Hello,

We inspect and repair road bridges and tunnels. Taking core samples from soffits and walls now means scaffolding or a lift and a closed lane. We want a tethered drone that flies up, holds itself to the concrete and drills there. Nothing may be fixed to the structure beforehand.

It must work on level ceilings and upright walls, and get between girders, so keep it within 1.25 m across. Take-off mass is 16 kg with a tool aboard, and tools may weigh up to 5 kg. Our dry core bits have an M16 thread, cut 80 mm cores and are 240 mm long. They need 150 N of steady push and 5 N m. Holes must be at least 170 mm deep, anywhere in a 350 by 350 mm patch without letting go, and within 5 mm of our rebar scan's mark. Catch the dust of one hole. Loose grit will fall on the machine.

Our ground unit gives 800 V and 6 kW through a 7 mm tether with an optical fibre. If that supply fails, the drone needs two minutes of flight to land. The ground unit's emergency stop (ISO 13850) must kill rotors and drill, but a drone hanging from a ceiling must stay there. It must also stay if any one point of grip is lost.

Our own drone workshop will build twelve a year for our crews. That is seven people with bench tools, and there is no money for moulds. Parts for one machine should cost under 15,000 euros. On site, one person should change the tool in ten minutes.

Please tell us what you would build, and where it falls short.

Regards,
Head of Structures Inspection

## Design

## What the concrete pulls on

On a ceiling, weight and drill reaction both pull the machine off. I size the drill feed for 180 N steady and 450 N at its peak. About 160 N of body hangs below the grip frame.

The worst place is the rear corner of the patch, 250 mm behind the hinge line and 200 mm off centre:

- Near upright: 80 + 450 × 570/740 = 427 N.
- Tilting moment from the drill, the near beam's share on its own hinge: 450 × 510/620 × 0.25 = 93 N m.
- Landing at 3 g: 270 N a leg.

## Layout choices

| Question | Chosen | Rejected, and why |
|---|---|---|
| Grip | Four vacuum cups | Rotor thrust: 4 × 70 = 280 N, against over 600 N |
| Reaching each hole | X-Y gantry | Landing again: a new flight and grip for each hole |
| Pushing the bit | Screw inside the tool | Body's slide: rotors have 280 − 160 = 120 N to spare, under 150 N |
| Moving slide and tilt | Rotor thrust | Motors: more mass and cost |
| Holding the slide | Steel tongue in a slot | Friction pad: 427/(2 × 0.3) = 710 N of squeeze on a dusty 1 mm tube wall |
| Beams | Stock square tube, printed skins | Moulded carbon shell: needs moulds |

Two beams stand 620 mm apart with the rotors underneath, since blades above would sweep the tool's field. The cup frame stands on two uprights outside the beams. They pass between the rotor discs, which are 137 mm apart.

## Staying on with one cup gone

Each seal has a 166 mm bore. At 0.65 bar below the air, a cup holds 21,600 mm² × 0.065 MPa = 1,400 N. On a ceiling the worst cup sees about 355 N. If that cup fails, a neighbour sees about 480 N. On a wall the body hangs about 0.35 m out, and the neighbour then sees 450 × 450/485 + 160 × 0.35/0.485 = 530 N. Each cup therefore has its own pump, check valve and sensor. Cleats in the cups bear on the concrete, and the foam stands 3.5 mm above them to seal first.

## Lifting it between girders

483 mm propellers on 620 mm centres span 1,103 mm. My estimate is 18.1 kg with the drill, so hover takes 44 N a rotor. Momentum theory at 65% efficiency gives 680 W each, or 3.2 kW from the supply at 85%. Torque scales from 2 N m at 70 N: 2 × 44/70 = 1.3 N m. A motor with a 15 mm stator is rated 1.2 N m, too little even for this, so the stators are 20 mm long: 1.2 × 20/15 = 1.6 N m. Climbing uses the peak rating.

## Swing, slide, lock

For a wall the frame swings 90° forward. Once the cups hold, the rotors swing the body parallel to the wall and push it in. The slide travels 400 mm, and the tool meets a flat face at about 341 mm.

One servo a side moves a tilt pin and a latch together through 12 mm. Its four settings are: both locked, slide free, wall flight, and tilt free. An inner tongue must enter the upright before the pin can leave, because a tilt with the frame drawn in would swing the pods into the rotors.

The outer tongue loads the tube wall at 427/(6 × 1) = 71 MPa. The pin sees 93/0.0368 = 2.5 kN, which is 50 MPa in shear. The upright bends at 93,000 × 12.5/5,440 = 214 MPa; its slots lie on the neutral axis.

## Drilling and positioning

The drill gives 6 N m at 1,200 rpm, or 750 W. A Tr8 × 2 screw drives it through 206 mm and locks itself. Its longest free length, 249 mm, buckles at about 1,400 N, against 450 N.

On a wall the X axis lifts bridge and tool, 6.2 kg or 61 N, against 85 N rated from the servo. One servo drives both X belts through a 10 mm cross shaft, so both ends of the bridge move together. The 30 mm square bridge tube sees 450 × 620/4 = 70 N m, or 45 MPa.

## Power, leads and the stop

Four 1,750 W converters turn 800 V into 50 V. Backup batteries hold 2 × 91 Wh, which is 3.4 minutes at 3.2 kW. Each pair of converters loses about 80 W into 0.058 m² of fins; at 30 W/m²K that is 46 K above the air.

The stop opens the tether's contactor. A radio receiver, with no computer in its path, cuts rotors and drill from the batteries. Pumps and locks stay powered.

Hoses run inside the uprights. A folding arm carries the cup frame's cable, and two energy chains feed the gantry. The beams' tops are closed against grit, so cooling air enters low.

## Pieces without moulds

| Family | Material | Process and what it asks |
|---|---|---|
| Keels, caps, panels, hinge housings, cups, tower, bin | PA12 | Powder printing; bush seats reamed, cups lacquered |
| Spines, bridge, cross shaft, heat sinks | Aluminium 6063-T6 | Sawn profile, drilled in jigs |
| Webs, motor, tool and carriage plates, column | Aluminium 6061-T6 | Laser; accurate holes drilled or milled |
| Saddle, clamp cap, yoke, quill foot | Aluminium 6061-T6 | Milled, with inner corners the cutter can reach |
| Hinge axles | Aluminium 7075-T6 | Turned |
| Lock pins, servo hubs, shaft stub | Stainless 303 | Turned |
| Latches | Stainless 304 | Laser |
| Lock plates, gussets, guide ring | Phenolic laminate | Routed flat |
| Uprights, bars, legs, skids | Carbon tube | Bought, cut and bonded |

Motors, drill, servos, rails, belts, bearings, pumps, converters and batteries are bought. Printing, machining and laser cutting go to outside shops; bench tools do the rest.

## Building and servicing

Each beam is built around its keel: hub and spines, loaded webs, then caps and motors. Cross tubes join both beams on a flat table. Panels, rails, bridge and carriages follow. The cup frame is lowered through its bushes, and the pods close the uprights' ends. The tool, tether and propellers go on last.

The tool hangs by two studs in open slots while four M5 screws are fitted. The dust bin and most outboard skin panels come off by two screws each; the inboard panels lie behind the X belts.

## Check against the brief

| Target | Verdict |
|---|---|
| 1.25 m across | Met in both flying settings: 1,103 mm, or 1,207 mm with the frame swung forward. Missed for a moment in mid-swing, at √(291² + 655²) + 551.5 = 1,268 mm front to back, so the uprights must be shortened by about 25 mm, since the body has to swing right beside a girder to drill its side; the slide's travel and the cable arm must be worked out to suit |
| 16 kg with tool | Missed: about 18.1 kg. 2.1 kg must come out, plus all that my changes add, printed parts first; if it can't, what mass above 16 kg is usable? |
| 5 kg tool | Not shown in steady hover: 19.3 kg needs 1.4 N m a motor, and 21.3 kg, with a core aboard, 1.5; the scaled rating of 1.6 carries 22.8 kg, so it must be tested, and the hanging tether and my changes must together stay under 1.5 kg. Missed on a wall with that core: the X axis then lifts 9.4 kg, or 92 N, against 85 N rated, so the brake asked for below must also hold it between short moves |
| 150 N, 5 N m | Torque met: 6 N m. Push to be tested: 180 N less about 22 N of drill weight leaves 158 N, before friction |
| M16 bits, 240 mm long | Both fit as drawn; the guide ring also needs an 85 mm barrel, so a bit must be measured |
| 170 mm deep | To be tested: 178 mm estimated at the worst corner |
| 350 × 350 mm patch | Met: 400 × 400 mm |
| Within 5 mm | To be tested; lasers and a camera aim the tool |
| Ceilings and walls | Grip on real concrete to be tested |
| One grip lost | To be tested: 530 of 1,400 N calculated at the cup; the printed fittings behind it need a load test |
| One hole's dust | Missed: the drill's push leaves the seal clear of the face. Otherwise to be tested: the bin's 0.26 litres must take 782 mm² × 178 mm = 0.14 litres of concrete as loose dust, and on a wall it falls towards the filter, which must move to the bin's rear wall if it clogs |
| 800 V, 6 kW | Met in hover: 3.2 kW, or 3.2 × (21.3/18.1)^1.5 = 4.1 kW with a 5 kg tool and a core; batteries add to full-thrust peaks |
| Two minutes' reserve | To be tested: 3.4 minutes calculated, and 3.4 × (18.1/21.3)^1.5 = 2.7 with a 5 kg tool and a core aboard, before the mass my changes add |
| Stop, ISO 13850 | To be tested. A perched drone's pumps then run on the left battery's 91 Wh: how long it holds, and what a lost radio link does, must be worked out |
| Loose grit | Not shown: the rails and belts lie open, and need covers or wipers |
| Ten-minute tool change | To be tested; the chain's end and the leads, whose plugs aren't drawn yet, must come off too |
| Under 15,000 euros | Not costed: a priced parts list must settle it; stock tube, printed parts and the missing tilt and feed motors serve it |

The depth is 206 mm of stroke, less 6 mm of gaps and play, up to 10 mm lost between latch slots, and about 12 mm of flex at 450 N. The upright alone gives 6 mm of that flex, taking carbon at 100 GPa.

Weak spots, all still open:

- Drilling is truest near the hinge line. At the worst corner 180 N could move the bit up to 310 × 5/250 = 6 mm aside, so how gently a hole must start is to be worked out.
- Even on flat concrete the dust seal stands clear of the face: it is pressed only 1 mm, and a push of 180 N flexes the tool away by 12 × 180/450 = 5 mm. A sprung seal must follow the face over at least 10 + 12 = 22 mm of slot step and flex, plus its unevenness.
- Nothing snaps the core at its root. Its 2 kg could later fall from a soffit, so the tool must snap it and hold it; how is to be worked out.
- The gantry has no brakes. On a wall the stop could let 6.2 kg run down, so the cross shaft's left end, inside the cap and clear of the tower, needs a brake that holds without power and loses it at the stop.
- All pumps share one 12 V regulator, and one board drives them. If either fails, all four cups leak off, so a second pair, fed from the other beam and with its own lead, must be able to run them all. The model that follows has none of the changes I still ask for; this pair, the dust seal, the brake, the core holder, the rail covers, the shorter uprights and the excess mass hold up its release.
- Pressing the stop in flight drops the machine. The ground below must be fenced as wide as it could fall, which may still close a lane; can you allow that?

design.py (build123d, millimetres) builds the pieces and their assembly, and ends with product, the parts list, where each made piece names the folder of its shop programs. Its other words: bodies: what moves as one, the first standing still; joins: how the copies of a body hold; joints: a tree, each at 0 in the pose drawn; stops: copies that meet at the end of a range; loops: pins that close a linkage; couples: gears, screws, belts and cables; cables: drawn only; order: each copy with the way it comes from, and how far; show: about six seconds of the product at work; yearly: how many are made in a year; spec: the ratings, loads, sizes and flows of such a product; drives: what moves each axis; tools: tool points with their payload; balances: it walks, flies, swims or balances. Part 1 of 5:

FILE: design.py
"""Tethered perching drone: four rotors under two beams, a tilting and sliding frame with four suction cups, and a core drill on a gantry."""
import functools
import math

from build123d import *

# Forward is +x, left is +y. Pieces of a beam are drawn from the hinge axis in the beam's middle, with +y outboard.

# Airframe
ROTOR = 310  # rotor axes and beams from the centre
HINGE_Z = 355
BEAM_HALF, BEAM_FOOT = 30, 16
BEAM_TOP, CREASE, BEAM_BOTTOM = 50, -67, -105
STRIPE, STRIPE_GAP, PANEL_WALL = 72.5, 0.5, 1.2
STRIPES = [k * STRIPE for k in (-3, -2, -1, 1, 2, 3)]
PANEL_SCREW_Z, PANEL_FOOT_X, PANEL_FOOT_Y, PANEL_FOOT_Z = 36, 29, 20.6, -96
SPINE, SPINE_WALL, SPINE_LENGTH = 20, 1.5, 570
UPPER_SPINE_Z, LOWER_SPINE_Z = BEAM_TOP - SPINE / 2, BEAM_BOTTOM + SPINE / 2
SPINE_SCREW_X, KEEL_SCREW_X = 272, 14
GLUE, PRESS = 0.4, 0.02  # play of a bonded seat and interference of a pressed one, on the diameter
TUBE, TUBE_WALL, SOCKET = 25, 1, 31  # carbon tube, and the printed socket round it
TUBE_BORE = TUBE - 2 * TUBE_WALL
KEEL_HALF, KEEL_TIP, KEEL_BOTTOM, KEEL_WALL = 36, 16, -158, 2.5
KEEL_TUBE_Z, KEEL_TUBE_Y, KEEL_PLUG = -121, -5, 35
LOOP_D, LOOP_HOLE, GROMMET = 9, (KEEL_HALF, 21, -113), 11.5
WINDOW, WINDOW_AT, WINDOW_R = (34, 19), (0, -BEAM_HALF, -93.5), 4  # for the leads to the other beam and the sensor box
TETHER_SOCKET, SWITCH_X = (21, -62), -8
KEY_W, KEY_H, KEY_PLAY = 2.8, 3, 0.2  # a rib on a socket's floor, which clocks a notched tube
CAP_IN, CAP_OUT, CAP_HALF, CAP_CORNER, CAP_WALL = -55.5, 35, 35, 12, 2.5
CAP_TOP, LID_Z, CAP_KNEE, CAP_BOTTOM, CAP_FLOOR = 63, 53, -106, -120, 4
LID_SCREWS = [(-48, -27), (-48, 27), (27, 0)]
END_TUBE_X, END_TUBE_Y, END_TUBE_Z = 8, -16, 34
LEAD_HOLE_Y, EYE_X, FIN_WIDTHS, FIN_FOOT = 21, -14, (24, 12), -80
OUTLETS, OUTLET = (-50, -44, -38), (4, 12)  # for the cooling air, under each cap
LEG_Y, LEG_TOP, LEG_BOTTOM = 13, -110, 28
SKID, SKID_Z, SKID_HALF, SKID_CAP = 22, 14, 172, 44
FITTING_HALF, FITTING_TOP = 16, 70
TETHER_D, TETHER_SQUEEZE = 7, 0.6
ANCHOR_SIZE, ANCHOR_FLARE, ANCHOR_SCREWS, ANCHOR_Z = (40, 26, 12), (3, 8), (-15, 15), 36

# Rotors
MOTOR_D, MOTOR_H, MOTOR_CIRCLE, MOTOR_PLATE, MOTOR_PLATE_T = 74, 36, 30, 32, 3
PROP_D, PROP_PITCH, PROP_HUB, PROP_HUB_H, PROP_CIRCLE, PROP_WASHER_T = 483, 203, 28, 8, 18, 3
BLADE = [(10, 20, 7), (30, 25, 6), (60, 37, 4.5), (95, 43, 4), (140, 38, 3), (190, 28, 2.2), (225, 18, 1.6), (PROP_D / 2, 7, 1)]  # radius, chord, thickness

# Inside the beams
WEB_T, WEB_X, WEB_Z = 1.5, (39, 253), (-103, 48)
WEB_SCREW_X, EARTH_AT = (60, 160, 232), (52, -73)
CONVERTER, CONVERTER_X, CONVERTER_Z, CONVERTER_HOLE = (111, 36, 9.4), 106, (1, -37), 42
SINK_H, SINK_Z, SINK_BASE, SINK_DEEP, FIN, FIN_PITCH, FINS = 76, -18, 4, 28, 1.5, 7, 16
FAN, FAN_T, FAN_HOLES, FAN_X, FAN_Y, TRAY_Z, TRAY_T, TRAY_SCREW = 30, 10, 24, 18, 18, -57, 6, 39
MODULE, SLIM_MODULE, MODULE_X, MODULE_HOLE, ESC_Z, AUX_Z = (68, 38, 17), (68, 26, 10), 212, 28, -53, 2
BATTERY, BATTERY_X, BATTERY_Z, BATTERY_PLAY, BATTERY_PAD = (190, 43, 33), -146, 4.5, 1, (10, 36, 1.5)
CRADLE_T, CRADLE_LAP, CRADLE_SCREW = 8, 12, 15
BOARD_T, POWER_BOARD, POWER_X, POWER_Z, POWER_HOLES, STANDOFF, PLUG_ROWS = 1.6, (100, 60), -102, -51, (34, 50), 8, (17.5, -3, -20.5)
REGULATOR_PLUG, FLIGHT_PLUG, STOP_PLUG = (41, -21), (6, -25), (0, 25)  # on the power board's face
WEB_WINDOWS = {1: [(170, -20, 12, 60), (212, -28, 56, 10), (106, -76, 90, 14)], -1: [(BATTERY_X, BATTERY_Z, 160, 32), (-155, -52, 34, 50)]}  # x, z, width, height

# Hinge and lock, inside
HUB_D, HUB_L, HUB_FLANGE, HUB_FLANGE_T = 38, 40, 46, 2
HINGE_BEARING = (20, 32, 7)  # 6804
AXLE_FLANGE_T, AXLE_CIRCLE, AXLE_SHOULDER, AXLE_BORE, AXLE_L = 3.5, 34, 22.5, 14, 52
GROOVE_D, GROOVE_W, GROOVE_Z = 19, 1.3, -48.6  # DIN 471, 20 x 1.2
PLATE_H, PLATE_T, PLATE_BORE, PLATE_SCREWS = 94, 4, 30, [(-28, 0), (28, 0), (0, -41), (0, 41)]
PIN, PIN_D, PIN_TIP, PIN_TAPER = 26, 8, 23, (2, 15)  # the lock pin lies PIN behind and below the hinge axis
PIN_SLOT, WALL_SEAT, PLATE_WINDOW = (9.2, 8.05), 3, (24, 6)
PEG_R, PEG_D, PEG_DEEP, PEG_SLOT, OVERTRAVEL = 27.5, 5, 19.5, 5.5, 0.1
UPRIGHT_Y = 60
BLOCK_X, BLOCK_Y, BLOCK_Z, BLOCK_CORNER, BLOCK_WALL = (-64, 36), (35, 110), (-58, 39), 26, 2
BACK_Y, BOSS_R, BUSH_L, COVER_SCREW = 39, 18, 20, (45, -10)
SLIDE_BUSH, PIN_BUSH = 28, 10
CRANK, ROD, ROD_T, ROD_EYE, CRANK_Z = 6, 33, 3, 4.05, -9
YOKE_Y, YOKE_T = 80.5, 8
LATCH_Z, LATCH_T, LATCH_BORE, LATCH_BAND, LATCH_PLAY, LATCH_SCREWS = -31, 4, 26.5, 3.5, 0.3, (-7, 7)
TONGUE_W, CATCH_DEEP, INTERLOCK_DEEP = 6, 3, 6.5  # how far the latch's two tongues reach into the upright, each at its end of the stroke
LATCH_OPEN = (CATCH_DEEP + 2 * CRANK - INTERLOCK_DEEP) / 2  # the stroke at which both tongues are clear
SERVO_X, SERVO_Y, SERVO_Z, SERVO_EARS = -40, YOKE_Y + YOKE_T / 2 - ROD + CRANK, 8.3, (-14.65, 34.85)
FEED_SENSOR_AT, ENCODER, MAGNET = (27, 62), (18, 14.5), (13.9, 4)
TILT, FEED = 90, 400
FEED_FREE, WALL_FLIGHT, PIN_OUT = 78, 117, 180  # angles of the lock's crank; at 0 tilt and feed are both locked

# Cup frame
BAR_Z, CUP_X = 975, (-285, 200)
FRAME_Y = ROTOR + UPRIGHT_Y
TEE_HALF, TEE_DEEP, TEE_R, TEE_SEAT_X, TEE_SEAT_Z = 85, 90, 14.5, 26, -30
GUSSET_T, GUSSET_TOP, GUSSET_BOLTS = 2, -10, [(s * x, z) for s in (-1, 1) for x, z in ((32, -19), (18, -36), (18, -62))]
CORNER_SEAT, CORNER_END, CORNER_HALF, CORNER_TOP, CORNER_SCREWS = -22, 41, 16, 17, (22, 44)
FRAME_TUBE, FRAME_TUBE_X, FRAME_TUBE_Y = 20, 28, 2
CUP_D, SEAL_BORE, CUP_FLOOR, CUP_RIM, CUP_HUB, CUP_CLEAT, SEAL_T = 182, 166, 3, 8, 11, 14.5, 10
SEAL_LIP = (1.5, 3)  # it keeps the seal from being drawn in
FILTER = (16, 3)
SUCTION_BOARD, SUCTION_HOLES, SUCTION_X, SUCTION_Z = (64, 44), (56, 36), 49, -8
CUP_PLUGS, BUS_PLUG, LIGHT_PLUG = [(x, y) for y in (17.5, -17.5) for x in (-10, 10)], (-27.5, 0), (28, 0)
POD_Z, POD, POD_CORNER, POD_Y, POD_NOSE, POD_WALL, POD_SEAT = 236.5, (70, 88), 14, (-18, 72), 12, 2, 2
POD_SCREW_Y, POD_BOLT_D, POD_BOLT_Z, POD_BOLT_SINK, BUFFER, STOP_SLEEVE = 64, 5, 22, 4, (30, 15), 28
PUMP, PUMP_Y, PUMP_SCREWS, VALVE_X, EXHAUST_X = (30, 47, 40), 24, (36, 60), 25, 11
FEED_SLOT, FEED_SLOTS, FEED_SLOT_PITCH, HOME_PLAY = (7.5, 5), 5, 10, (0.2, 2.3)

# Cable arm
ARM_Y, ARM_ROOT, ARM_TOP, ARM_LINKS = 402, (-80, 403), (-303, 933), (325, 283)
KNUCKLE_R, KNUCKLE_T, KNUCKLE_GAP, KNUCKLE_OFFSET, KNUCKLE_SEAT, KNUCKLE_END = 17, 8.9, 0.1, 11, 24, 41
ARM_TUBE, ARM_SOCKET, ARM_PIN, BRACKET_SCREWS = 14, 21, 5, [(-4, 40), (-16, 40)]

# Gantry; its sizes count from the tool's middle
X_RANGE, Y_TRAVEL, QUILL = (-242, 158), 400, 206
RAIL_9 = dict(w=9, h=6.5, pitch=20, sink=3.5, top=10, gap=2, block=(39.9, 20), holes=(16, 15), deep=3, apart=40.5)  # MGN9H
RAIL_12 = dict(w=12, h=8, pitch=25, sink=4.5, top=13, gap=3, block=(45.4, 27), holes=(20, 20), deep=3.5, apart=46)  # MGN12H
RAIL_12C = {**RAIL_12, "block": (34.7, 27), "holes": (15, 20), "apart": 35.5}  # MGN12C
X_BLOCK, X_RAIL_L, Y_RAIL_L, QUILL_RAIL_L = 45, 480, 490, 276  # each rail has two blocks
X_RAIL = X_BLOCK + sum(X_RANGE) / 2
X_RAIL_SCREWS = [X_RAIL + s * k for s in (-1, 1) for k in (30, 90, 170, 230)]
Y_RAIL_SCREWS = [s * k for s in (-1, 1) for k in (12.5, 87.5, 162.5, 237.5)]
STOP_D, POST_D, X_STOP_H, STOP_H = 8, 6, 8, 11
X_STOPS = [X_BLOCK + end + s * (RAIL_9["apart"] + RAIL_9["block"][0] + STOP_D) / 2 for s, end in zip((-1, 1), X_RANGE)]
Y_STOPS = [s * (Y_TRAVEL + RAIL_12["apart"] + RAIL_12["block"][0] + STOP_D) / 2 for s in (-1, 1)]
X_NUT_BAR, Y_NUT_BAR, X_TAPS = (500, 8, 5), (483, 8, 5), [x - X_RAIL for x in X_RAIL_SCREWS + X_STOPS]
BRIDGE, BRIDGE_WALL, BRIDGE_X, BRIDGE_Z, BRIDGE_HALF = 30, 1.5, 90, 45, 272
BRIDGE_BOLTS = [(x, y) for x in (-7, 7) for y in (249, 265)]
CARRIAGE_T, CARRIAGE_SINK, END_SLAB, END_START, PLUG_START, IDLER_NUT, IDLER_HOLE = 8, 2.5, 8, 244, 242, (26, 16, 6), 8.5
PULLEY_R, BELT_W, BELT_T, PULLEY_L, BELT_PITCH_R = 9.17, 9, 1.18, 20.2, 30 / math.pi  # HTD 3M, 20 teeth
HORN_D, HORN_H, HORN_CIRCLE, SERVO_HOLES = 20.5, 2.1, 16, [(x, y) for x in (-11, 11) for y in (8, -32)]
STUB_D, STUB_JOURNAL, STUB_COLLAR, PULLEY_SEAT, BELT_OFFSET, SHAFT_STUB = 5.97, 6.008, 9, 7.5, 13.85, 42
X_BEARING, X_JOURNAL, X_SERVO_BACK = (8, 22, 7), 7.97, 16.5  # 608, in the cap's wall; the X servo stands behind it
Y_BEARING, Y_ARM_T, Y_PULLEY_PLAY = (6, 13, 5), 6, 0.5  # 686, over the Y pulley
X_BELT_Y = ROTOR - CAP_HALF + CAP_WALL - BELT_OFFSET
Y_ARM_Z = BRIDGE_Z - BRIDGE / 2 - Y_ARM_T
Y_SERVO_Z = Y_ARM_Z - Y_PULLEY_PLAY - PULLEY_L - PULLEY_SEAT
Y_PULLEY, Y_BELT_Z = 230, Y_SERVO_Z + PULLEY_SEAT + BELT_OFFSET
SHAFT_D, SHAFT_BORE, SHAFT_SEAT, SHAFT_HALF, SHAFT_SCREW = 10, 5, (6, 16), 249.5, 7
JAW, JAW_SCREW, JAW_GRIP, X_JAW = (28, 22, 6), 7.5, 1, -12
CHAIN, CHAIN_BORE, CHAIN_END_L, CHAIN_END_T, CHAIN_END_HOLES = (16, 12.5), 10, 24, 1.5, [(18, -4.5), (18, 4.5)]  # energy chain, 10 x 10 inside
X_CHAIN_Y, X_CHAIN_Z, X_CHAIN_ENDS, CHAIN_BENDS = 264.5, (-80, -24), (-60, 83), (-139, 95)
Y_CHAIN_Z, Y_CHAIN_ENDS = [BRIDGE_Z + (BRIDGE + CHAIN[1]) / 2 + rise for rise in (0, 76)], (-38, -12)
TRAY_SCREWS, TRAY_SCREW_Z, TRAY_TAB = [(-27, -BEAM_HALF), (-302, -CAP_HALF)], -74, 8

# Tool, inside
TOWER, TOWER_CORNER, TOWER_WALL, TOWER_Z, TOWER_FOOT = 116, 14, 2, (-14, 298), 12
GUARD_Y, GUARD_T, GUARD_FOOT, GUARD_SLOT, POCKET_Y, SPANNER_WINDOW = -46.5, 1.5, 16, (-42, -30), -51.5, (60, 54, 82)
EAR_X, EAR_HALF, EAR_Z, LASER_AT, CAMERA_AT = 92, 22, (160, 190, 222), (78, 10), (-78, -9)
TOOL_PLATE_X, TOOL_PLATE_HALF, TOOL_PLATE_Z, TOOL_T = 56, 39, (-2, 120), 6
TOOL_SCREWS, TOOL_STUDS, STUD, STUD_SLOT = [(y, z) for y in (-19, 19) for z in (78, 110)], [(-30, 112), (30, 112)], (6, 8), 6.2
COLUMN_X, COLUMN_HALF, COLUMN_Z = TOOL_PLATE_X - TOOL_T, 42, (-2, 295)
TOWER_SCREWS = [(y, z) for y in (-35, 35) for z in (150, 262)]
COLUMN_WINDOW = (19, 197, 16, 130)  # y, z, width, height
DRILL_X, COLLAR, SADDLE_Z, SADDLE_H, CLAMP_Y, CLAMP_EAR, CLAMP_GAP = -8, 43, 28, 28, 29, 10, 1  # the 43 mm collar of hand drills
QUILL_BLOCK_Z, QUILL_PLATE = SADDLE_Z + SADDLE_H / 2, (62, 30, 5)
QUILL_RAIL_Z = QUILL_BLOCK_Z + QUILL / 2
QUILL_RAIL_SCREWS = [QUILL_RAIL_Z + s * k for s in (-1, 1) for k in (25, 75, 125)]
QUILL_STOPS = [QUILL_RAIL_Z + s * (QUILL + RAIL_12C["apart"] + RAIL_12C["block"][0] + STOP_D) / 2 for s in (-1, 1)]
LEAD_X, LEAD_Y, LEAD, NUT_HOLE, FOOT_Z, HEAD_Z, FOOT_T, FOOT_SCREWS, FOOT_MOTOR = 34, 36, 2, 8, 13, 281, 8, (-10, 2), 10
CORE, BIT_L, BIT_BACK = 80, 240, 4  # drawn in, the bit lies BIT_BACK under the feet
SPINDLE_SHOULDER = TOWER_Z[1] + TOWER_FOOT - BIT_BACK - SADDLE_Z - SADDLE_H - BIT_L
GUIDE, GUIDE_Z, DUST_CUP, DUST_RIM, DUST_SEAL = (94, 85.6, 3), 293, (100, 95), 6, (100, 92, 8)  # outside, bore, height
DUCT_X, DUCT_WALL, DUCT_DEEP, SPIGOT, SPIGOT_SCREWS, SPIGOT_SCREW_Z = (-32, 2), 1.5, 7, ((-40, 10), (40, 50), -30), (-36, 6), -23
BIN, BIN_WALL, BIN_COLLAR, BIN_COLLAR_T = ((-58, 18), (-46, 52), (-85, -37)), 1.2, -16, 1.8
BLOWER, BLOWER_AT, BLOWER_HOLES, DUST_FILTER = 40, (-10, -61), [(-16, -16), (16, 16)], (30, 50, 35, 2)  # filter: body, length, flange, its thickness
WORK_FEED = BAR_Z + CORNER_TOP + CUP_CLEAT - HINGE_Z - TOWER_Z[1] - TOWER_FOOT - 1  # the feet stand 1 from a flat face

# Sensor box
BOX, BOX_Z, BOX_T, BOX_SCREWS, LIDAR_HOLES, TRACKER_X = (74, 86), (-42, -14), 2, (64, 76), (48, 36), -50
ANTENNA_AT, ANTENNA_LEAN, BOX_PIN = (-37, 0, -26), 42, 18

X, Y, Z = Vector(1, 0, 0), Vector(0, 1, 0), Vector(0, 0, 1)
CUT, COMMON = Mode.SUBTRACT, Mode.INTERSECT
SIDES = (-1, 1)  # right, left
CLEAR = {2: 2.4, 2.5: 2.9, 3: 3.4, 4: 4.5, 5: 5.5}
SINK = {3: 6.8, 4: 9}  # countersinks for ISO 10642
PILOT = 2.3  # for a 2.9 tapping screw


def both(size, middle=0):
    return middle - size / 2, middle + size / 2


def grid(dx, dy):
    return [(x, y) for x in both(dx) for y in both(dy)]


def block_holes(size):
    """The tapped holes of a rail's two blocks, along and across, from their middle."""
    return [(middle + x, y) for middle in both(size["apart"]) for x, y in grid(*size["holes"])]


def ring_of(d, count=4, start=45):
    return [(d / 2 * math.cos(math.radians(start + k * 360 / count)), d / 2 * math.sin(math.radians(start + k * 360 / count))) for k in range(count)]


def octagon(x, y, corner):
    (x0, x1), (y0, y1), c = x, y, corner
    return [(x0 + c, y0), (x1 - c, y0), (x1, y0 + c), (x1, y1 - c), (x1 - c, y1), (x0 + c, y1), (x0, y1 - c), (x0, y0 + c)]


def seat(at, out, along=None):
    """The place whose z points along out."""
    return Plane(origin=at, x_dir=along, z_dir=out).location


def block(x, y, z, mode=Mode.ADD):
    with Locations((min(x), min(y), min(z))):
        Box(*(abs(b - a) for a, b in (x, y, z)), align=Align.MIN, mode=mode)


def bosses(d, length, way, *starts, mode=Mode.ADD):
    with Locations(*[seat(at, way) for at in starts]):
        Cylinder(d / 2, length, align=(Align.CENTER, Align.CENTER, Align.MIN), mode=mode)


def holes(d, depth, way, *starts):
    bosses(d, depth, way, *starts, mode=CUT)


def sockets(d, depth, way, *starts, lead=0.5):
    """Holes with a lead-in."""
    holes(d, depth, way, *starts)
    with Locations(*[seat(at, way) for at in starts]):
        Cone(d / 2 + lead, d / 2, lead, align=(Align.CENTER, Align.CENTER, Align.MIN), mode=CUT)


def profile(axis, points, span, radius=0, inset=0, mode=Mode.ADD):
    """An outline extruded over span along x (points are y, z), y (x, z) or z (x, y)."""
    plane, way = {"x": (Plane.YZ, X), "y": (Plane.XZ, Y), "z": (Plane.XY, Z)}[axis]
    with BuildSketch(Plane(way * min(span), plane.x_dir, plane.z_dir)) as outline:
        Polygon(*points, align=None)
        if inset:
            offset(amount=-inset, kind=Kind.INTERSECTION)
        if radius:
            fillet(outline.vertices(), radius)
    extrude(outline.sketch, abs(span[1] - span[0]), dir=way, mode=mode)


def turned(points, mode=Mode.ADD):
    """A section (radius, z) revolved about z."""
    with BuildSketch(Plane.XZ) as section:
        Polygon(*points, align=None)
    revolve(section.sketch, Axis.Z, mode=mode)


def windows(spots, thickness, radius):
    with BuildSketch() as cutout:
        for x, y, w, h in spots:
            with Locations((x, y)):
                RectangleRounded(w, h, radius)
    extrude(cutout.sketch, thickness, mode=CUT)


def handed(hand):
    if hand < 0:
        mirror(about=Plane.XZ, mode=Mode.REPLACE)


def make_tube(d, bore, length):
    with BuildPart() as tube:
        bosses(d, length, Z, (0, 0, 0))
        holes(bore, length, Z, (0, 0, 0))
    return tube.part


def make_notched_tube(length, screw=False):
    """A carbon tube whose ends sit on the ribs of their sockets."""
    with BuildPart() as tube:
        add(make_tube(TUBE, TUBE_BORE, length))
        for z in (0, length):
            block(both(TUBE), both(KEY_W + KEY_PLAY), both(2 * KEY_H + 1, z), CUT)
        if screw:
            holes(3, 3, -X, (TUBE / 2, 0, length / 2))
    return tube.part


# Beams

def make_panel():
    """One stripe of a beam's side: each is a panel of its own, with a screw at the top and one at a lower corner. Its top is shut against rain and grit;
    the cooling air comes in along the lower spine."""
    w, lip, width = PANEL_WALL, SPINE / 2 + 0.5, STRIPE - STRIPE_GAP
    with BuildPart() as panel:
        profile("x", [(lip, BEAM_TOP), (BEAM_HALF, BEAM_TOP), (BEAM_HALF, CREASE), (BEAM_FOOT, BEAM_BOTTOM), (BEAM_FOOT - 3, BEAM_BOTTOM), (BEAM_FOOT - 3, BEAM_BOTTOM + w),
                      (BEAM_FOOT - 0.8, BEAM_BOTTOM + w), (BEAM_HALF - w, CREASE + 0.2), (BEAM_HALF - w, BEAM_TOP - w), (lip, BEAM_TOP - w)], both(width))
        for x in both(width - w):
            block(both(w, x), (BEAM_HALF - 3, BEAM_HALF), (CREASE, BEAM_TOP))
        bosses(7, BEAM_HALF - SPINE / 2, Y, (0, SPINE / 2, PANEL_SCREW_Z))
        bosses(7, PANEL_FOOT_Y - SPINE / 2, Y, (PANEL_FOOT_X, SPINE / 2, PANEL_FOOT_Z))
        holes(CLEAR[3], BEAM_HALF, Y, (0, 0, PANEL_SCREW_Z), (PANEL_FOOT_X, 0, PANEL_FOOT_Z))
    return panel.part


def spine_holes(upper):
    """The holes of a spine: a point on its face, the way in, and the diameter."""
    r = SPINE / 2
    z = PANEL_SCREW_Z - UPPER_SPINE_Z if upper else PANEL_FOOT_Z - LOWER_SPINE_Z
    spots = [((x + (0 if upper else s * PANEL_FOOT_X), s * r, z), (0, -s, 0)) for s in SIDES for x in STRIPES]
    spots += [((s * x, -r, 0), (0, 1, 0)) for s in SIDES for x in WEB_SCREW_X]
    if not upper:
        spots += [((s * SPINE_SCREW_X, 0, -r), (0, 0, 1)) for s in SIDES]
    else:
        spots += [((s * KEEL_SCREW_X, r, 0), (0, -1, 0)) for s in SIDES] + [((s * SPINE_SCREW_X, 0, r), (0, 0, -1)) for s in SIDES]
    return [(at, way, PILOT) for at, way in spots]


def upper_spine_holes(side):
    return spine_holes(True) + [((side * x, 0, SPINE / 2), (0, 0, -1), CLEAR[3]) for x in X_RAIL_SCREWS + X_STOPS]


def make_box_tube(size, wall, length, spots):
    with BuildPart() as tube:
        block(both(length), both(size), both(size))
        block(both(length), both(size - 2 * wall), both(size - 2 * wall), CUT)
        for way, d in sorted({spot[1:] for spot in spots}):
            holes(d, wall, way, *[spot[0] for spot in spots if spot[1:] == (way, d)])
    return tube.part


def make_nut_bar(taps, size, thread=3):  # it lies inside a box tube and takes the screws of a rail or an idler
    with BuildPart() as bar:
        block(both(size[0]), both(size[1]), (-size[2], 0))
        holes(thread, size[2], -Z, *[(x, 0, 0) for x in taps])
    return bar.part


def make_upper_spine(side):
    return make_box_tube(SPINE, SPINE_WALL, SPINE_LENGTH, upper_spine_holes(side))


def make_lower_spine():
    return make_box_tube(SPINE, SPINE_WALL, SPINE_LENGTH, spine_holes(False))


def make_keel(side):
    """The beam's middle stripe. It holds the hinge hub, the leg and the lower cross tube."""
    flank = [(-KEEL_HALF, BEAM_TOP), (KEEL_HALF, BEAM_TOP), (KEEL_HALF, BEAM_BOTTOM), (KEEL_TIP, KEEL_BOTTOM), (-KEEL_TIP, KEEL_BOTTOM), (-KEEL_HALF, BEAM_BOTTOM)]
    across, face, hub_end = both(2 * KEEL_HALF), BEAM_HALF, BEAM_HALF - HUB_L
    loop = (side * LOOP_HOLE[0], *LOOP_HOLE[1:])
    pins, screws = [(x, face, z) for x, z in grid(2 * PIN, 2 * PIN)], [(x, face, UPPER_SPINE_Z) for x in both(2 * KEEL_SCREW_X)]
    with BuildPart() as keel:
        profile("y", flank, both(2 * face))
        profile("y", flank, both(2 * (face - KEEL_WALL)), inset=KEEL_WALL, mode=CUT)
        block(across, both(2 * face - 12), (-79, -26), CUT)  # the harness passes from bay to bay
        block((0, KEEL_HALF), (6 - face, hub_end - 1), (-26, 12), CUT)
        block(across, both(SPINE + 6), (BEAM_TOP - SPINE - 3, BEAM_TOP))
        block(both(2 * KEEL_HALF - 3), both(SPINE + 6), both(SPINE + 6, LOWER_SPINE_Z))
        block(across, (hub_end, face), both(3))
        block(both(3), (hub_end, face), (LOWER_SPINE_Z, UPPER_SPINE_Z))
        block(both(4), (hub_end, face - 10), (-79, -26), CUT)
        bosses(HUB_D + 6, HUB_L, -Y, (0, face, 0))
        bosses(HUB_FLANGE + 6, 6, -Y, (0, face, 0))
        bosses(10, 11, -Y, *[(x, face, z) for x, z in PLATE_SCREWS])
        bosses(13, 12, -Y, *pins)
        bosses(10, face - SPINE / 2, -Y, *screws)
        bosses(SOCKET, LEG_TOP - KEEL_BOTTOM + 3, Z, (0, LEG_Y, KEEL_BOTTOM))
        bosses(SOCKET, face + KEEL_TUBE_Y + 4, Y, (0, -face, KEEL_TUBE_Z))
        bosses(GROMMET + 3, 8, -side * X, loop)
        block(across, both(SPINE + GLUE), (BEAM_TOP - SPINE, BEAM_TOP), CUT)
        block(across, both(SPINE + GLUE), both(SPINE + GLUE, LOWER_SPINE_Z), CUT)
        holes(HUB_D + GLUE, HUB_L, -Y, (0, face, 0))
        sockets(HUB_FLANGE + 0.4, HUB_FLANGE_T, -Y, (0, face, 0))
        holes(5, 8, -Y, *[(x, face, z) for x, z in PLATE_SCREWS])
        holes(PIN_D + 1, 10, -Y, *[at for at in pins if at[2] < 0])
        holes(CLEAR[3], face, -Y, *screws)
        holes(6.4, 4, -Y, *screws)
        sockets(TUBE + GLUE, LEG_TOP - KEEL_BOTTOM, Z, (0, LEG_Y, KEEL_BOTTOM))
        sockets(TUBE + GLUE, face + KEEL_TUBE_Y, Y, (0, -face, KEEL_TUBE_Z))
        block(both(SOCKET - 3), both(KEY_W, LEG_Y), (LEG_TOP - KEY_H, LEG_TOP))
        block(both(SOCKET - 3), (KEEL_TUBE_Y - KEY_H, KEEL_TUBE_Y), both(KEY_W, KEEL_TUBE_Z))
        holes(KEEL_PLUG, KEEL_WALL, Y, (0, -face, 0))
        with BuildSketch(Plane.XZ.offset(face)):
            with Locations((0, WINDOW_AT[2])):
                RectangleRounded(*WINDOW, WINDOW_R)
        extrude(amount=-KEEL_WALL, mode=CUT)
        holes(GROMMET + GLUE, 11, -side * X, loop)
        if side < 0:
            holes(16.5, KEEL_WALL, Y, (-TETHER_SOCKET[0], -face, TETHER_SOCKET[1]))
        else:
            bosses(8, 11, Y, (*TRAY_SCREWS[0], TRAY_SCREW_Z))
            holes(PILOT, 10, Y, (*TRAY_SCREWS[0], TRAY_SCREW_Z))
    return keel.part


@functools.cache
def cap_skin(inset):
    """A cap and its lid as one faceted body about the rotor's axis; +x points away from the keel."""
    far, foot = both(400), CAP_HALF - 5
    with BuildPart() as skin:
        profile("z", [(CAP_IN, -CAP_HALF), *octagon((CAP_IN, CAP_OUT), both(2 * CAP_HALF), CAP_CORNER)[1:5], (CAP_IN, CAP_HALF)], far, inset=inset)
        profile("y", [(CAP_IN, CAP_TOP), (CAP_IN, CAP_KNEE - 2), (-foot - 2, CAP_BOTTOM), (foot, CAP_BOTTOM), (CAP_OUT + 2, CAP_KNEE), (CAP_OUT + 2, LID_Z), (CAP_OUT - 14, CAP_TOP)], far, inset=inset, mode=COMMON)
        profile("x", [(s * y, z) for s in SIDES for y, z in [(foot - 2, CAP_BOTTOM), (CAP_HALF + 1, CAP_KNEE + 2), (CAP_HALF + 1, LID_Z + 2), (foot, CAP_TOP)][::s]], far, inset=inset, mode=COMMON)
    return skin.part


def make_fin():
    root, tip, top = CAP_HALF - 1, UPRIGHT_Y + 6, -TUBE / 2 - 0.3
    with BuildPart() as fin:
        profile("x", [(root, top), (tip, top), (tip, top - 5), (root, FIN_FOOT)], both(FIN_WIDTHS[0]))
        profile("z", [(s * w / 2, y) for s in SIDES for w, y in list(zip(FIN_WIDTHS, (root, tip)))[::s]], (FIN_FOOT, top), mode=COMMON)
    return fin.part


def make_cap(end, side):
    """end: 1 at the front, -1 at the rear."""
    wall, spine_end, screw_x = -CAP_HALF, SPINE_LENGTH / 2 - ROTOR, SPINE_SCREW_X - ROTOR
    with BuildPart() as room:
        add(cap_skin(CAP_WALL))
        block(both(200), both(200), (CAP_BOTTOM, CAP_BOTTOM + CAP_FLOOR), CUT)
        block((CAP_IN, spine_end + 2.5), both(SPINE + 6), (UPPER_SPINE_Z - 13, LID_Z), CUT)
        block((CAP_IN, spine_end + 2.5), both(SPINE + 6), (CAP_BOTTOM, LOWER_SPINE_Z + 13), CUT)
    with BuildPart() as cap:
        add(cap_skin(0))
        add(room.part, mode=CUT)
        block(both(200), both(200), (LID_Z, CAP_TOP), CUT)
        block((CAP_IN, CAP_IN + CAP_WALL), both(50), (-76, 22), CUT)
        bosses(SOCKET, END_TUBE_Y - wall + 6.5, Y, (END_TUBE_X, wall - 4, END_TUBE_Z))
        bosses(12, 14, -Z, *[(x, y, LID_Z) for x, y in LID_SCREWS])
        if end > 0:  # the upright lies on this fin when the frame is swung forward
            add(make_fin())
            bosses(24, 6, Y, (0, wall, 0))
            with BuildSketch(Plane.XZ.offset(-wall)):  # the idler slides here to tighten the belt
                SlotCenterToCenter(5, CLEAR[5])
            extrude(amount=-6, mode=CUT)
        else:
            profile("x", [(wall + 1, END_TUBE_Z - 8), (wall - 60, END_TUBE_Z - 8), (wall - 72, -2), (wall + 1, -62)], (15, 18))
        if end < 0 and side > 0:
            bosses(25, 8, Y, (0, wall, 0))
            sockets(19 + GLUE, 6, Y, (0, wall, 0))  # bearing 626, bonded in line with the cross shaft
            holes(16, 8, Y, (0, wall, 0))
            bosses(8, 11, Y, (-ROTOR - TRAY_SCREWS[1][0], wall, TRAY_SCREW_Z))
            holes(PILOT, 10, Y, (-ROTOR - TRAY_SCREWS[1][0], wall, TRAY_SCREW_Z))
        if end < 0 and side < 0:
            screws = [(x, wall, z) for x, z in SERVO_HOLES]
            bosses(X_BEARING[1] + 5, X_SERVO_BACK, Y, (0, wall, 0))
            bosses(7, X_SERVO_BACK, Y, *screws)
            sockets(X_BEARING[1] + GLUE, X_SERVO_BACK, Y, (0, wall, 0), lead=0.3)  # the bearing is bonded in line with the servo, and takes the belt's pull off it
            holes(CLEAR[2.5], X_SERVO_BACK, Y, *screws)
        holes(TUBE + GLUE, 100, -Y, (END_TUBE_X, END_TUBE_Y, END_TUBE_Z))
        sockets(TUBE + GLUE, 1, Y, (END_TUBE_X, wall - 4, END_TUBE_Z))
        if end > 0:  # the 800 V leads cross inside the front tube
            holes(TUBE - 5, 3, Y, (END_TUBE_X, END_TUBE_Y, END_TUBE_Z))
        with BuildSketch(Plane.XY.offset(CAP_BOTTOM)):
            with Locations([(x, s * (SPINE / 2 + 4 + OUTLET[1] / 2)) for x in OUTLETS for s in SIDES]):
                SlotOverall(OUTLET[1], OUTLET[0], rotation=90)
        extrude(amount=CAP_KNEE - CAP_BOTTOM, mode=CUT)
        for z in (UPPER_SPINE_Z, LOWER_SPINE_Z):
            block((CAP_IN, spine_end), both(SPINE + GLUE), both(SPINE + GLUE, z), CUT)
        holes(CLEAR[3], 4, -Z, (screw_x, 0, LID_Z))
        holes(CLEAR[3], 16, Z, (screw_x, 0, CAP_BOTTOM))
        holes(6.4, BEAM_BOTTOM - 3 - CAP_BOTTOM, Z, (screw_x, 0, CAP_BOTTOM))
        holes(PILOT, 11, -Z, *[(x, y, LID_Z) for x, y in LID_SCREWS])
        holes(CLEAR[4], CAP_FLOOR, Z, *[(x, y, CAP_BOTTOM) for x, y in ring_of(MOTOR_CIRCLE)])
        holes(8, CAP_FLOOR, Z, (0, LEAD_HOLE_Y, CAP_BOTTOM))
        handed(end * side)
    return cap.part


def make_lid(eye=False, switch=False):
    spots = [(x, y, LID_Z) for x, y in LID_SCREWS]
    with BuildPart() as room:
        add(cap_skin(CAP_WALL))
        holes(10, 20, Z, *spots, *[(EYE_X, 0, LID_Z)] * eye)
    with BuildPart() as lid:
        add(cap_skin(0))
        add(room.part, mode=CUT)
        block(both(200), both(200), (CAP_BOTTOM, LID_Z), CUT)
        holes(3.2, 20, Z, *spots)
        holes(6.2, 20, Z, *[(x, y, z + 2.5) for x, y, z in spots])
        if eye:
            holes(5, 20, Z, (EYE_X, 0, LID_Z))
        if switch:
            holes(SWITCH["barrel"] + 0.5, 20, Z, (SWITCH_X, 0, LID_Z))
    return lid.part


def make_motor_plate():
    with BuildPart() as plate:
        with BuildSketch():
            RectangleRounded(MOTOR_PLATE, MOTOR_PLATE, 5)
            Circle(6, mode=CUT)
            with Locations(ring_of(MOTOR_CIRCLE)):
                Circle(CLEAR[4] / 2, mode=CUT)
        extrude(amount=MOTOR_PLATE_T)
    return plate.part


def make_propeller_washer():
    with BuildPart() as washer:
        with BuildSketch():
            Circle(PROP_HUB / 2)
            Circle(2.2, mode=CUT)
            with Locations(ring_of(PROP_CIRCLE)):
                Circle(CLEAR[3] / 2, mode=CUT)
        extrude(amount=PROP_WASHER_T)
    return washer.part


def make_skid_fitting():
    """Drawn from the skid's axis."""
    with BuildPart() as fitting:
        profile("y", [(-39, 6), (39, 6), (39, 14), (17, FITTING_TOP), (-17, FITTING_TOP), (-39, 14)], both(2 * FITTING_HALF), radius=3)
        bosses(SKID + 5, 18, X, (-9, 0, 0))
        for s in SIDES:  # hollow from below
            profile("y", [(s * 18, 0), (s * 35, 0), (s * 35, 14), (s * 18, 56)], both(2 * FITTING_HALF - 6), mode=CUT)
        holes(SKID + GLUE, 80, X, (-40, 0, 0))
        sockets(TUBE + GLUE, FITTING_TOP - LEG_BOTTOM + SKID_Z, -Z, (0, 0, FITTING_TOP))
        block(both(SOCKET - 3), both(KEY_W), (LEG_BOTTOM - SKID_Z, LEG_BOTTOM - SKID_Z + KEY_H))
        holes(PILOT, 9, Y, *[(x, -FITTING_HALF, ANCHOR_Z) for x in ANCHOR_SCREWS])
    return fitting.part


def make_tether_anchor():
    """It squeezes the tether against the skid fitting, so that the plug takes no pull. It insulates, and both mouths of its groove are flared."""
    (length, width, high), (flare, run_in), r = ANCHOR_SIZE, ANCHOR_FLARE, TETHER_D / 2
    with BuildPart() as groove:
        with BuildSketch(Plane.XZ) as section:
            with BuildLine():
                for s in SIDES:
                    TangentArc((r, s * (width / 2 - run_in)), (r + flare, s * width / 2), tangent=(0, s))
                Line((r, run_in - width / 2), (r, width / 2 - run_in))
                Polyline((r + flare, -width / 2), (0, -width / 2), (0, width / 2), (r + flare, width / 2))
            make_face()
        revolve(section.sketch, Axis.Z)
    with BuildPart() as anchor:
        with BuildSketch():
            RectangleRounded(length, width, 3)
            with Locations([(x, 0) for x in ANCHOR_SCREWS]):
                Circle(CLEAR[3] / 2, mode=CUT)
        extrude(amount=high)
        add(seat((0, 0, r - TETHER_SQUEEZE), Y, Z) * groove.part, mode=CUT)
        block(both(TETHER_D - 0.2), both(width), (0, r - TETHER_SQUEEZE), CUT)
    return anchor.part


def make_web(bay):
    """The wall between the spines that carries the supply."""
    stripes = [x for x in STRIPES if x * bay > 0]
    x0, x1 = sorted(bay * x for x in WEB_X)
    spots = [(bay * x, z) for x in WEB_SCREW_X for z in (UPPER_SPINE_Z, LOWER_SPINE_Z)] + [(bay * MODULE_X + s * MODULE_HOLE, ESC_Z) for s in SIDES]
    if bay > 0:
        spots += [(MODULE_X + s * MODULE_HOLE, AUX_Z) for s in SIDES] + [(CONVERTER_X + s * CONVERTER_HOLE, z) for s in SIDES for z in CONVERTER_Z]
        spots += [(CONVERTER_X + s * TRAY_SCREW, TRAY_Z - 5) for s in SIDES]
    else:
        spots += [(BATTERY_X + x, BATTERY_Z + z) for x, z in grid(BATTERY[0] + CRADLE_T, 2 * CRADLE_SCREW)]
    with BuildPart() as web:
        with BuildSketch() as flat:
            with Locations(((x0 + x1) / 2, sum(WEB_Z) / 2)):
                Rectangle(x1 - x0, WEB_Z[1] - WEB_Z[0])
            with Locations([(x - PANEL_FOOT_X, WEB_Z[0]) for x in stripes]):
                Rectangle(15, 2 * (PANEL_FOOT_Z - WEB_Z[0]) + 11, mode=CUT)
            fillet(flat.vertices(), 2)
            with Locations([(x, PANEL_SCREW_Z) for x in stripes]):
                Circle(4.5, mode=CUT)
            with Locations(spots):
                Circle(CLEAR[3] / 2, mode=CUT)
            if bay < 0:
                with Locations([(POWER_X + x, POWER_Z + z) for x, z in grid(*POWER_HOLES)]):
                    Circle(2.1, mode=CUT)
            else:
                with Locations(EARTH_AT):
                    Circle(CLEAR[4] / 2, mode=CUT)
        extrude(amount=WEB_T)
        windows(WEB_WINDOWS[bay], WEB_T, 4)
    return web.part


def sink_outline():
    half, fins = CONVERTER[0] / 2, [(k - (FINS - 1) / 2) * FIN_PITCH for k in range(FINS)]
    comb = [p for x in fins for p in ((x - FIN / 2, SINK_BASE), (x - FIN / 2, SINK_DEEP), (x + FIN / 2, SINK_DEEP), (x + FIN / 2, SINK_BASE))]
    return [(half, 0), (-half, 0), (-half, SINK_BASE), *comb, (half, SINK_BASE)]


SINK_HOLES = [(s * CONVERTER_HOLE, 0, z - SINK_Z) for s in SIDES for z in CONVERTER_Z]


def make_heat_sink():
    with BuildPart() as sink:
        profile("z", sink_outline(), both(SINK_H))
        holes(3, SINK_BASE, Y, *SINK_HOLES)
    return sink.part


FAN_SCREWS = [(s * FAN_X + k * FAN_HOLES / 2, FAN_Y + k * FAN_HOLES / 2) for s in SIDES for k in SIDES]


def make_fan_tray():
    with BuildPart() as tray:
        block(both(2 * TRAY_SCREW + 8), (0, FAN_Y + FAN / 2), (-TRAY_T, 0))
        for x in both(2 * TRAY_SCREW):
            block(both(8, x), (0, 12), (-10, 0))
        holes(FAN - 2.4, TRAY_T, -Z, *[(s * FAN_X, FAN_Y, 0) for s in SIDES])
        holes(PILOT, TRAY_T, -Z, *[(x, y, 0) for x, y in FAN_SCREWS])
        holes(PILOT, 10, Y, *[(x, 0, -5) for x in both(2 * TRAY_SCREW)])
    return tray.part


def make_battery_cradle():
    _, high, deep = BATTERY
    with BuildPart() as cradle:
        block((-CRADLE_LAP, CRADLE_T), (0, deep + BATTERY_PLAY + 2), both(high + BATTERY_PLAY + 4))
        block((-CRADLE_LAP, BATTERY_PLAY / 2), (0, deep + BATTERY_PLAY), both(high + BATTERY_PLAY), CUT)
        block((0, CRADLE_T), (13, deep - 3), both(high - 8), CUT)
        block((0, CRADLE_T), (3, 13), both(20), CUT)
        holes(PILOT, 10, Y, *[(CRADLE_T / 2, 0, z) for z in both(2 * CRADLE_SCREW)])
    return cradle.part


def make_battery_pad():
    with BuildPart() as pad:
        block(both(BATTERY_PAD[0]), both(BATTERY_PAD[1]), (0, BATTERY_PAD[2]))
    return pad.part


def make_board(size, pattern):
    with BuildPart() as board:
        with BuildSketch():
            Rectangle(*size)
            with Locations(grid(*pattern)):
                Circle(1.6, mode=CUT)
        extrude(amount=BOARD_T)
    return board.part


def make_power_board():
    return make_board(POWER_BOARD, POWER_HOLES)


def make_suction_board():
    return make_board(SUCTION_BOARD, SUCTION_HOLES)


def make_sensor_box():
    """Drawn from the axis of the lower cross tube."""
    corners = [(x, y, BOX_Z[0]) for x, y in grid(*BOX_SCREWS)]
    with BuildPart() as box:
        profile("z", octagon(both(BOX[0]), both(BOX[1]), 2), BOX_Z)
        bosses(SOCKET, BOX[1], Y, (0, -BOX[1] / 2, 0))
        block(both(20), both(BOX[1]), (BOX_Z[1], -10))
        block(both(BOX[0] - 2 * BOX_T), both(BOX[1] - 2 * BOX_T), (BOX_Z[0], BOX_Z[1] - BOX_T), CUT)
        bosses(8, BOX_Z[1] - BOX_Z[0], Z, *corners)
        bosses(13, 8, antenna_way(), Vector(ANTENNA_AT) - antenna_way() * 3)
        holes(6.5, 12, antenna_way(), Vector(ANTENNA_AT) - antenna_way() * 7)
        holes(PILOT, 10, Z, *corners)
        bosses(8, BOX_PIN, X, (0, 0, 0))
        holes(PILOT, BOX_PIN, X, (0, 0, 0))  # a screw passes on into the tube, and sets the box's place and attitude
        sockets(TUBE + GLUE, BOX[1], Y, (0, -BOX[1] / 2, 0))
        block(both(26), both(BOX[1]), (-36, -22), CUT)  # for the leads
    return box.part


def antenna_way():
    return Vector(-math.sin(math.radians(ANTENNA_LEAN)), 0, math.cos(math.radians(ANTENNA_LEAN)))


def make_sensor_plate():
    with BuildPart() as plate:
        with BuildSketch() as flat:
            Rectangle(*BOX)
            with Locations((TRACKER_X + 5, 0)):
                Rectangle(30, 30)
            fillet(flat.vertices(), 3)
            with Locations(grid(*BOX_SCREWS) + grid(*LIDAR_HOLES) + [(TRACKER_X, s * 8) for s in SIDES]):
                Circle(CLEAR[3] / 2, mode=CUT)
        extrude(amount=BOX_T)
        windows([(0, s * 27, 20, 10) for s in SIDES], BOX_T, 4)
    return plate.part


# Hinge and lock

def hub_section():
    od, w, r, flange = HINGE_BEARING[1] - PRESS, HINGE_BEARING[2], HUB_D / 2, HUB_FLANGE / 2
    return [(od / 2 + 0.4, 0), (flange, 0), (flange, -HUB_FLANGE_T), (r, -HUB_FLANGE_T), (r, 0.5 - HUB_L), (r - 0.5, -HUB_L), (od / 2 + 0.4, -HUB_L), (od / 2, 0.4 - HUB_L),
            (od / 2, w - HUB_L), (od / 2 - 1.5, w - HUB_L), (od / 2 - 1.5, -w), (od / 2, -w), (od / 2, -0.4)]


def make_hinge_hub():
    with BuildPart() as hub:
        turned(hub_section())
    return hub.part


AXLE_SEAT = BEAM_HALF - BLOCK_Y[0] - AXLE_FLANGE_T


def axle_section():
    r, bore = HINGE_BEARING[0] / 2, AXLE_BORE / 2
    return [(bore, 0), (HUB_FLANGE / 2 - 0.4, 0), (HUB_FLANGE / 2, -0.4), (HUB_FLANGE / 2, -AXLE_FLANGE_T), (AXLE_SHOULDER / 2, -AXLE_FLANGE_T), (AXLE_SHOULDER / 2, AXLE_SEAT), (r, AXLE_SEAT),
            (r, 0.5 - AXLE_L), (r - 0.5, -AXLE_L), (bore, -AXLE_L)]


def make_hinge_axle():
    with BuildPart() as axle:
        turned(axle_section())
        turned([(GROOVE_D / 2, GROOVE_Z), (GROOVE_D, GROOVE_Z), (GROOVE_D, GROOVE_Z - GROOVE_W), (GROOVE_D / 2, GROOVE_Z - GROOVE_W)], CUT)
        with Locations(*[seat((x, y, -AXLE_FLANGE_T), -Z) for x, y in ring_of(AXLE_CIRCLE)]):
            CounterSinkHole(CLEAR[4] / 2, SINK[4] / 2, AXLE_FLANGE_T, 90)
    return axle.part


def make_lock_plate():
    """The lower slots take the pin at the ceiling setting. The upper ones, for the wall setting, are blind: there the lock cannot go on to free the feed."""
    short = math.degrees(((PEG_SLOT - PEG_D) / 2 - OVERTRAVEL) / PEG_R)
    with BuildPart() as plate:
        with BuildSketch():
            RectangleRounded(2 * KEEL_HALF, PLATE_H, 6)
            Circle(PLATE_BORE / 2, mode=CUT)
            with PolarLocations(math.hypot(PIN, PIN), 2, 225, 180):  # close along the swing, wide across it
                SlotOverall(*PIN_SLOT, mode=CUT)
            SlotArc(Edge.make_circle(PEG_R, start_angle=90 - TILT / 2 + short, end_angle=90 + TILT / 2 - short), PEG_SLOT, mode=CUT)
            with Locations((0, LATCH_Z)):  # for the latch's back
                RectangleRounded(*PLATE_WINDOW, 2, mode=CUT)
        extrude(amount=PLATE_T)
        with BuildSketch(Plane.XY.offset(PLATE_T)):
            with PolarLocations(math.hypot(PIN, PIN), 2, 45, 180):
                SlotOverall(*PIN_SLOT)
        extrude(amount=-WALL_SEAT, mode=CUT)
        with Locations([(x, y, PLATE_T) for x, y in PLATE_SCREWS]):
            CounterSinkHole(CLEAR[4] / 2, SINK[4] / 2, PLATE_T, 90)
    return plate.part


PEG = PEG_R * math.sin(math.radians(TILT / 2))
SERVO_SCREWS = [(SERVO_X + s * 5, SERVO_Y + y) for y in SERVO_EARS for s in SIDES]
SERVO_SEAT = SERVO_Z - 2.5
PIN_BOSS_END = 71
BLOCK_FLANK = [(BLOCK_X[0], BLOCK_Z[0] + BLOCK_CORNER), (BLOCK_X[0] + BLOCK_CORNER, BLOCK_Z[0]), (BLOCK_X[1], BLOCK_Z[0]), (BLOCK_X[1], BLOCK_Z[1]), (BLOCK_X[0], BLOCK_Z[1])]

def make_hinge_housing(side):
    """The slide carriage: two bushes for the upright, the axle's seat, and the lock. Inside."""
    inboard, (low, high), jaws, way = BLOCK_Y[0], BLOCK_Z, (BLOCK_Z[0] + BUSH_L, -12), LATCH_BORE + 2 * (LATCH_BAND + LATCH_PLAY)
    with BuildPart() as housing:
        profile("y", BLOCK_FLANK, (inboard, BACK_Y))
        bosses(HUB_FLANGE + 6, 13, Y, (0, inboard, 0))
        bosses(PEG_D + 7, PEG_DEEP + 2, Y, (-PEG, inboard, PEG))
        for z in (low, high - BUSH_L):
            bosses(2 * BOSS_R, BUSH_L, Z, (0, UPRIGHT_Y, z))
            block(both(2 * BOSS_R), (inboard, UPRIGHT_Y), (z, z + BUSH_L))
        block((BOSS_R - 3, BOSS_R), (inboard, UPRIGHT_Y), BLOCK_Z)
        block((-PIN - 8, -PIN + 11), (inboard, PIN_BOSS_END), (-PIN - 13, -PIN + 9))
        block((-BOSS_R, BOSS_R + 5), (inboard, YOKE_Y - 1), jaws)  # the latch slides in a slot of this block, which takes its load close to the upright
        block((-BOSS_R - 5, 0), (inboard, PIN_BOSS_END), jaws)
        block(both(17, SERVO_X), (inboard, SERVO_Y - 11.5), (-3, SERVO_SEAT))
        block((SERVO_X - 8.5, SERVO_X + 14), (SERVO_Y + 31, SERVO_Y + 38.5), (-3, SERVO_SEAT))
        block((SERVO_X + 10.5, SERVO_X + 14), (inboard, SERVO_Y + 38.5), (-3, 14))
        for s, x in zip(SIDES, BLOCK_X):
            block((x - s * BLOCK_WALL, x - s * 12), (inboard, COVER_SCREW[0] + 4), both(10, COVER_SCREW[1]))
            holes(PILOT, 12, -s * X, (x, *COVER_SCREW))
        for at, inward in (((0, UPRIGHT_Y, low), Z), ((0, UPRIGHT_Y, high), -Z)):  # both seats of a pair of bushes are reamed in one pass
            sockets(SLIDE_BUSH, high - low, inward, at)
        block(both(way), (inboard, YOKE_Y), both(LATCH_T + 2 * LATCH_PLAY, LATCH_Z), CUT)
        sockets(HUB_FLANGE + GLUE, AXLE_FLANGE_T, Y, (0, inboard, 0))
        holes(5, 11.5, Y, *[(x, inboard, z) for x, z in ring_of(AXLE_CIRCLE)])
        holes(PEG_D + GLUE, PEG_DEEP, Y, (-PEG, inboard, PEG))
        sockets(PIN_BUSH, PIN_BOSS_END - inboard, -Y, (-PIN, PIN_BOSS_END, -PIN), lead=0.3)
        holes(15.8, 1, Y, (-PIN, inboard, -PIN))
        holes(PILOT, 9, -Z, *[(x, y, SERVO_SEAT) for x, y in SERVO_SCREWS])
        handed(side)
    return housing.part


def block_skin(inset):
    (x0, x1), out, (low, high), c = BLOCK_X, BLOCK_Y[1], BLOCK_Z, BLOCK_CORNER
    with BuildPart() as skin:
        profile("z", [(x0, 0), (x1, 0), (x1, out - c), (x1 - c, out), (x0 + c, out), (x0, out - c)], both(200), inset=inset)
        profile("x", [(0, low), (out - 22, low), (out + 1, low + 23), (out + 1, high - 6), (out - 5, high), (0, high)], both(200), inset=inset, mode=COMMON)
        profile("y", BLOCK_FLANK, (0, out), inset=inset, mode=COMMON)
    return skin.part


def half_knuckle(place, channel):
    """Hollows a disc of the cable arm, with a channel for the cable, given as its spans along x and y."""
    with BuildPart() as room:
        turned([(4.5, -1), (KNUCKLE_R - 2, -1), (KNUCKLE_R - 2, KNUCKLE_T - 2), (4.5, KNUCKLE_T - 2)])
        block(*channel, (-1, KNUCKLE_T - 2))
        bosses(ARM_PIN + 0.2, 30, Z, (0, 0, -15))
    add(place * room.part, mode=CUT)


LUG_ANGLE, LOOP_ENTRY = -32, (76, -2)


def make_hinge_cover(side):
    root = Vector(ARM_ROOT[0], ARM_Y - ROTOR, ARM_ROOT[1] - HINGE_Z)
    lug = seat(root, Y, (math.cos(math.radians(LUG_ANGLE)), 0, math.sin(math.radians(LUG_ANGLE))))
    with BuildPart() as cover:
        add(block_skin(0))
        if side > 0:  # the root of the cable arm
            bosses(2 * KNUCKLE_R, KNUCKLE_T - KNUCKLE_GAP, Y, root + Y * KNUCKLE_GAP)
            with Locations(lug * Pos(0, -11, KNUCKLE_GAP)):
                Box(52, 22, KNUCKLE_T - KNUCKLE_GAP, align=Align.MIN)
            half_knuckle(lug, ((10, 56), both(12)))
        add(block_skin(BLOCK_WALL), mode=CUT)
        block(both(200), (0, BACK_Y), both(200), CUT)
        holes(2 * BOSS_R + 0.6, 200, Z, (0, UPRIGHT_Y, -100))
        block(both(2 * BOSS_R + 0.6), (0, UPRIGHT_Y), both(200), CUT)
        holes(3.2, 200, X, (-100, *COVER_SCREW))
        if side < 0:  # the feed sensor looks up at the cup bar
            bosses(15, 8, -Z, (*FEED_SENSOR_AT, BLOCK_Z[1]))
            sockets(12 + GLUE, 8, -Z, (*FEED_SENSOR_AT, BLOCK_Z[1]), lead=0.3)
        holes(GROMMET + GLUE, 6, -X, (BLOCK_X[1], *LOOP_ENTRY))
        handed(side)
    return cover.part


PIN_L, PIN_TAP = YOKE_Y - PIN_TIP, 11


def pin_section():
    r, (long, angle) = PIN_D / 2 - 0.02, PIN_TAPER
    return [(0, 0), (r - 0.3, 0), (r, 0.3), (r, PIN_L - long), (r - long * math.tan(math.radians(angle)), PIN_L), (0, PIN_L)]


def make_lock_pin():
    with BuildPart() as pin:
        turned(pin_section())
        holes(4, PIN_TAP, Z, (0, 0, 0))
    return pin.part


YOKE_TAP, YOKE_ARM, YOKE_BAR = (SERVO_X + PIN, CRANK_Z + PIN, YOKE_T / 2), 5, 8
YOKE_LATCH_TAPS = [(PIN + x, PIN + LATCH_Z + LATCH_T / 2, YOKE_T / 2) for x in LATCH_SCREWS]
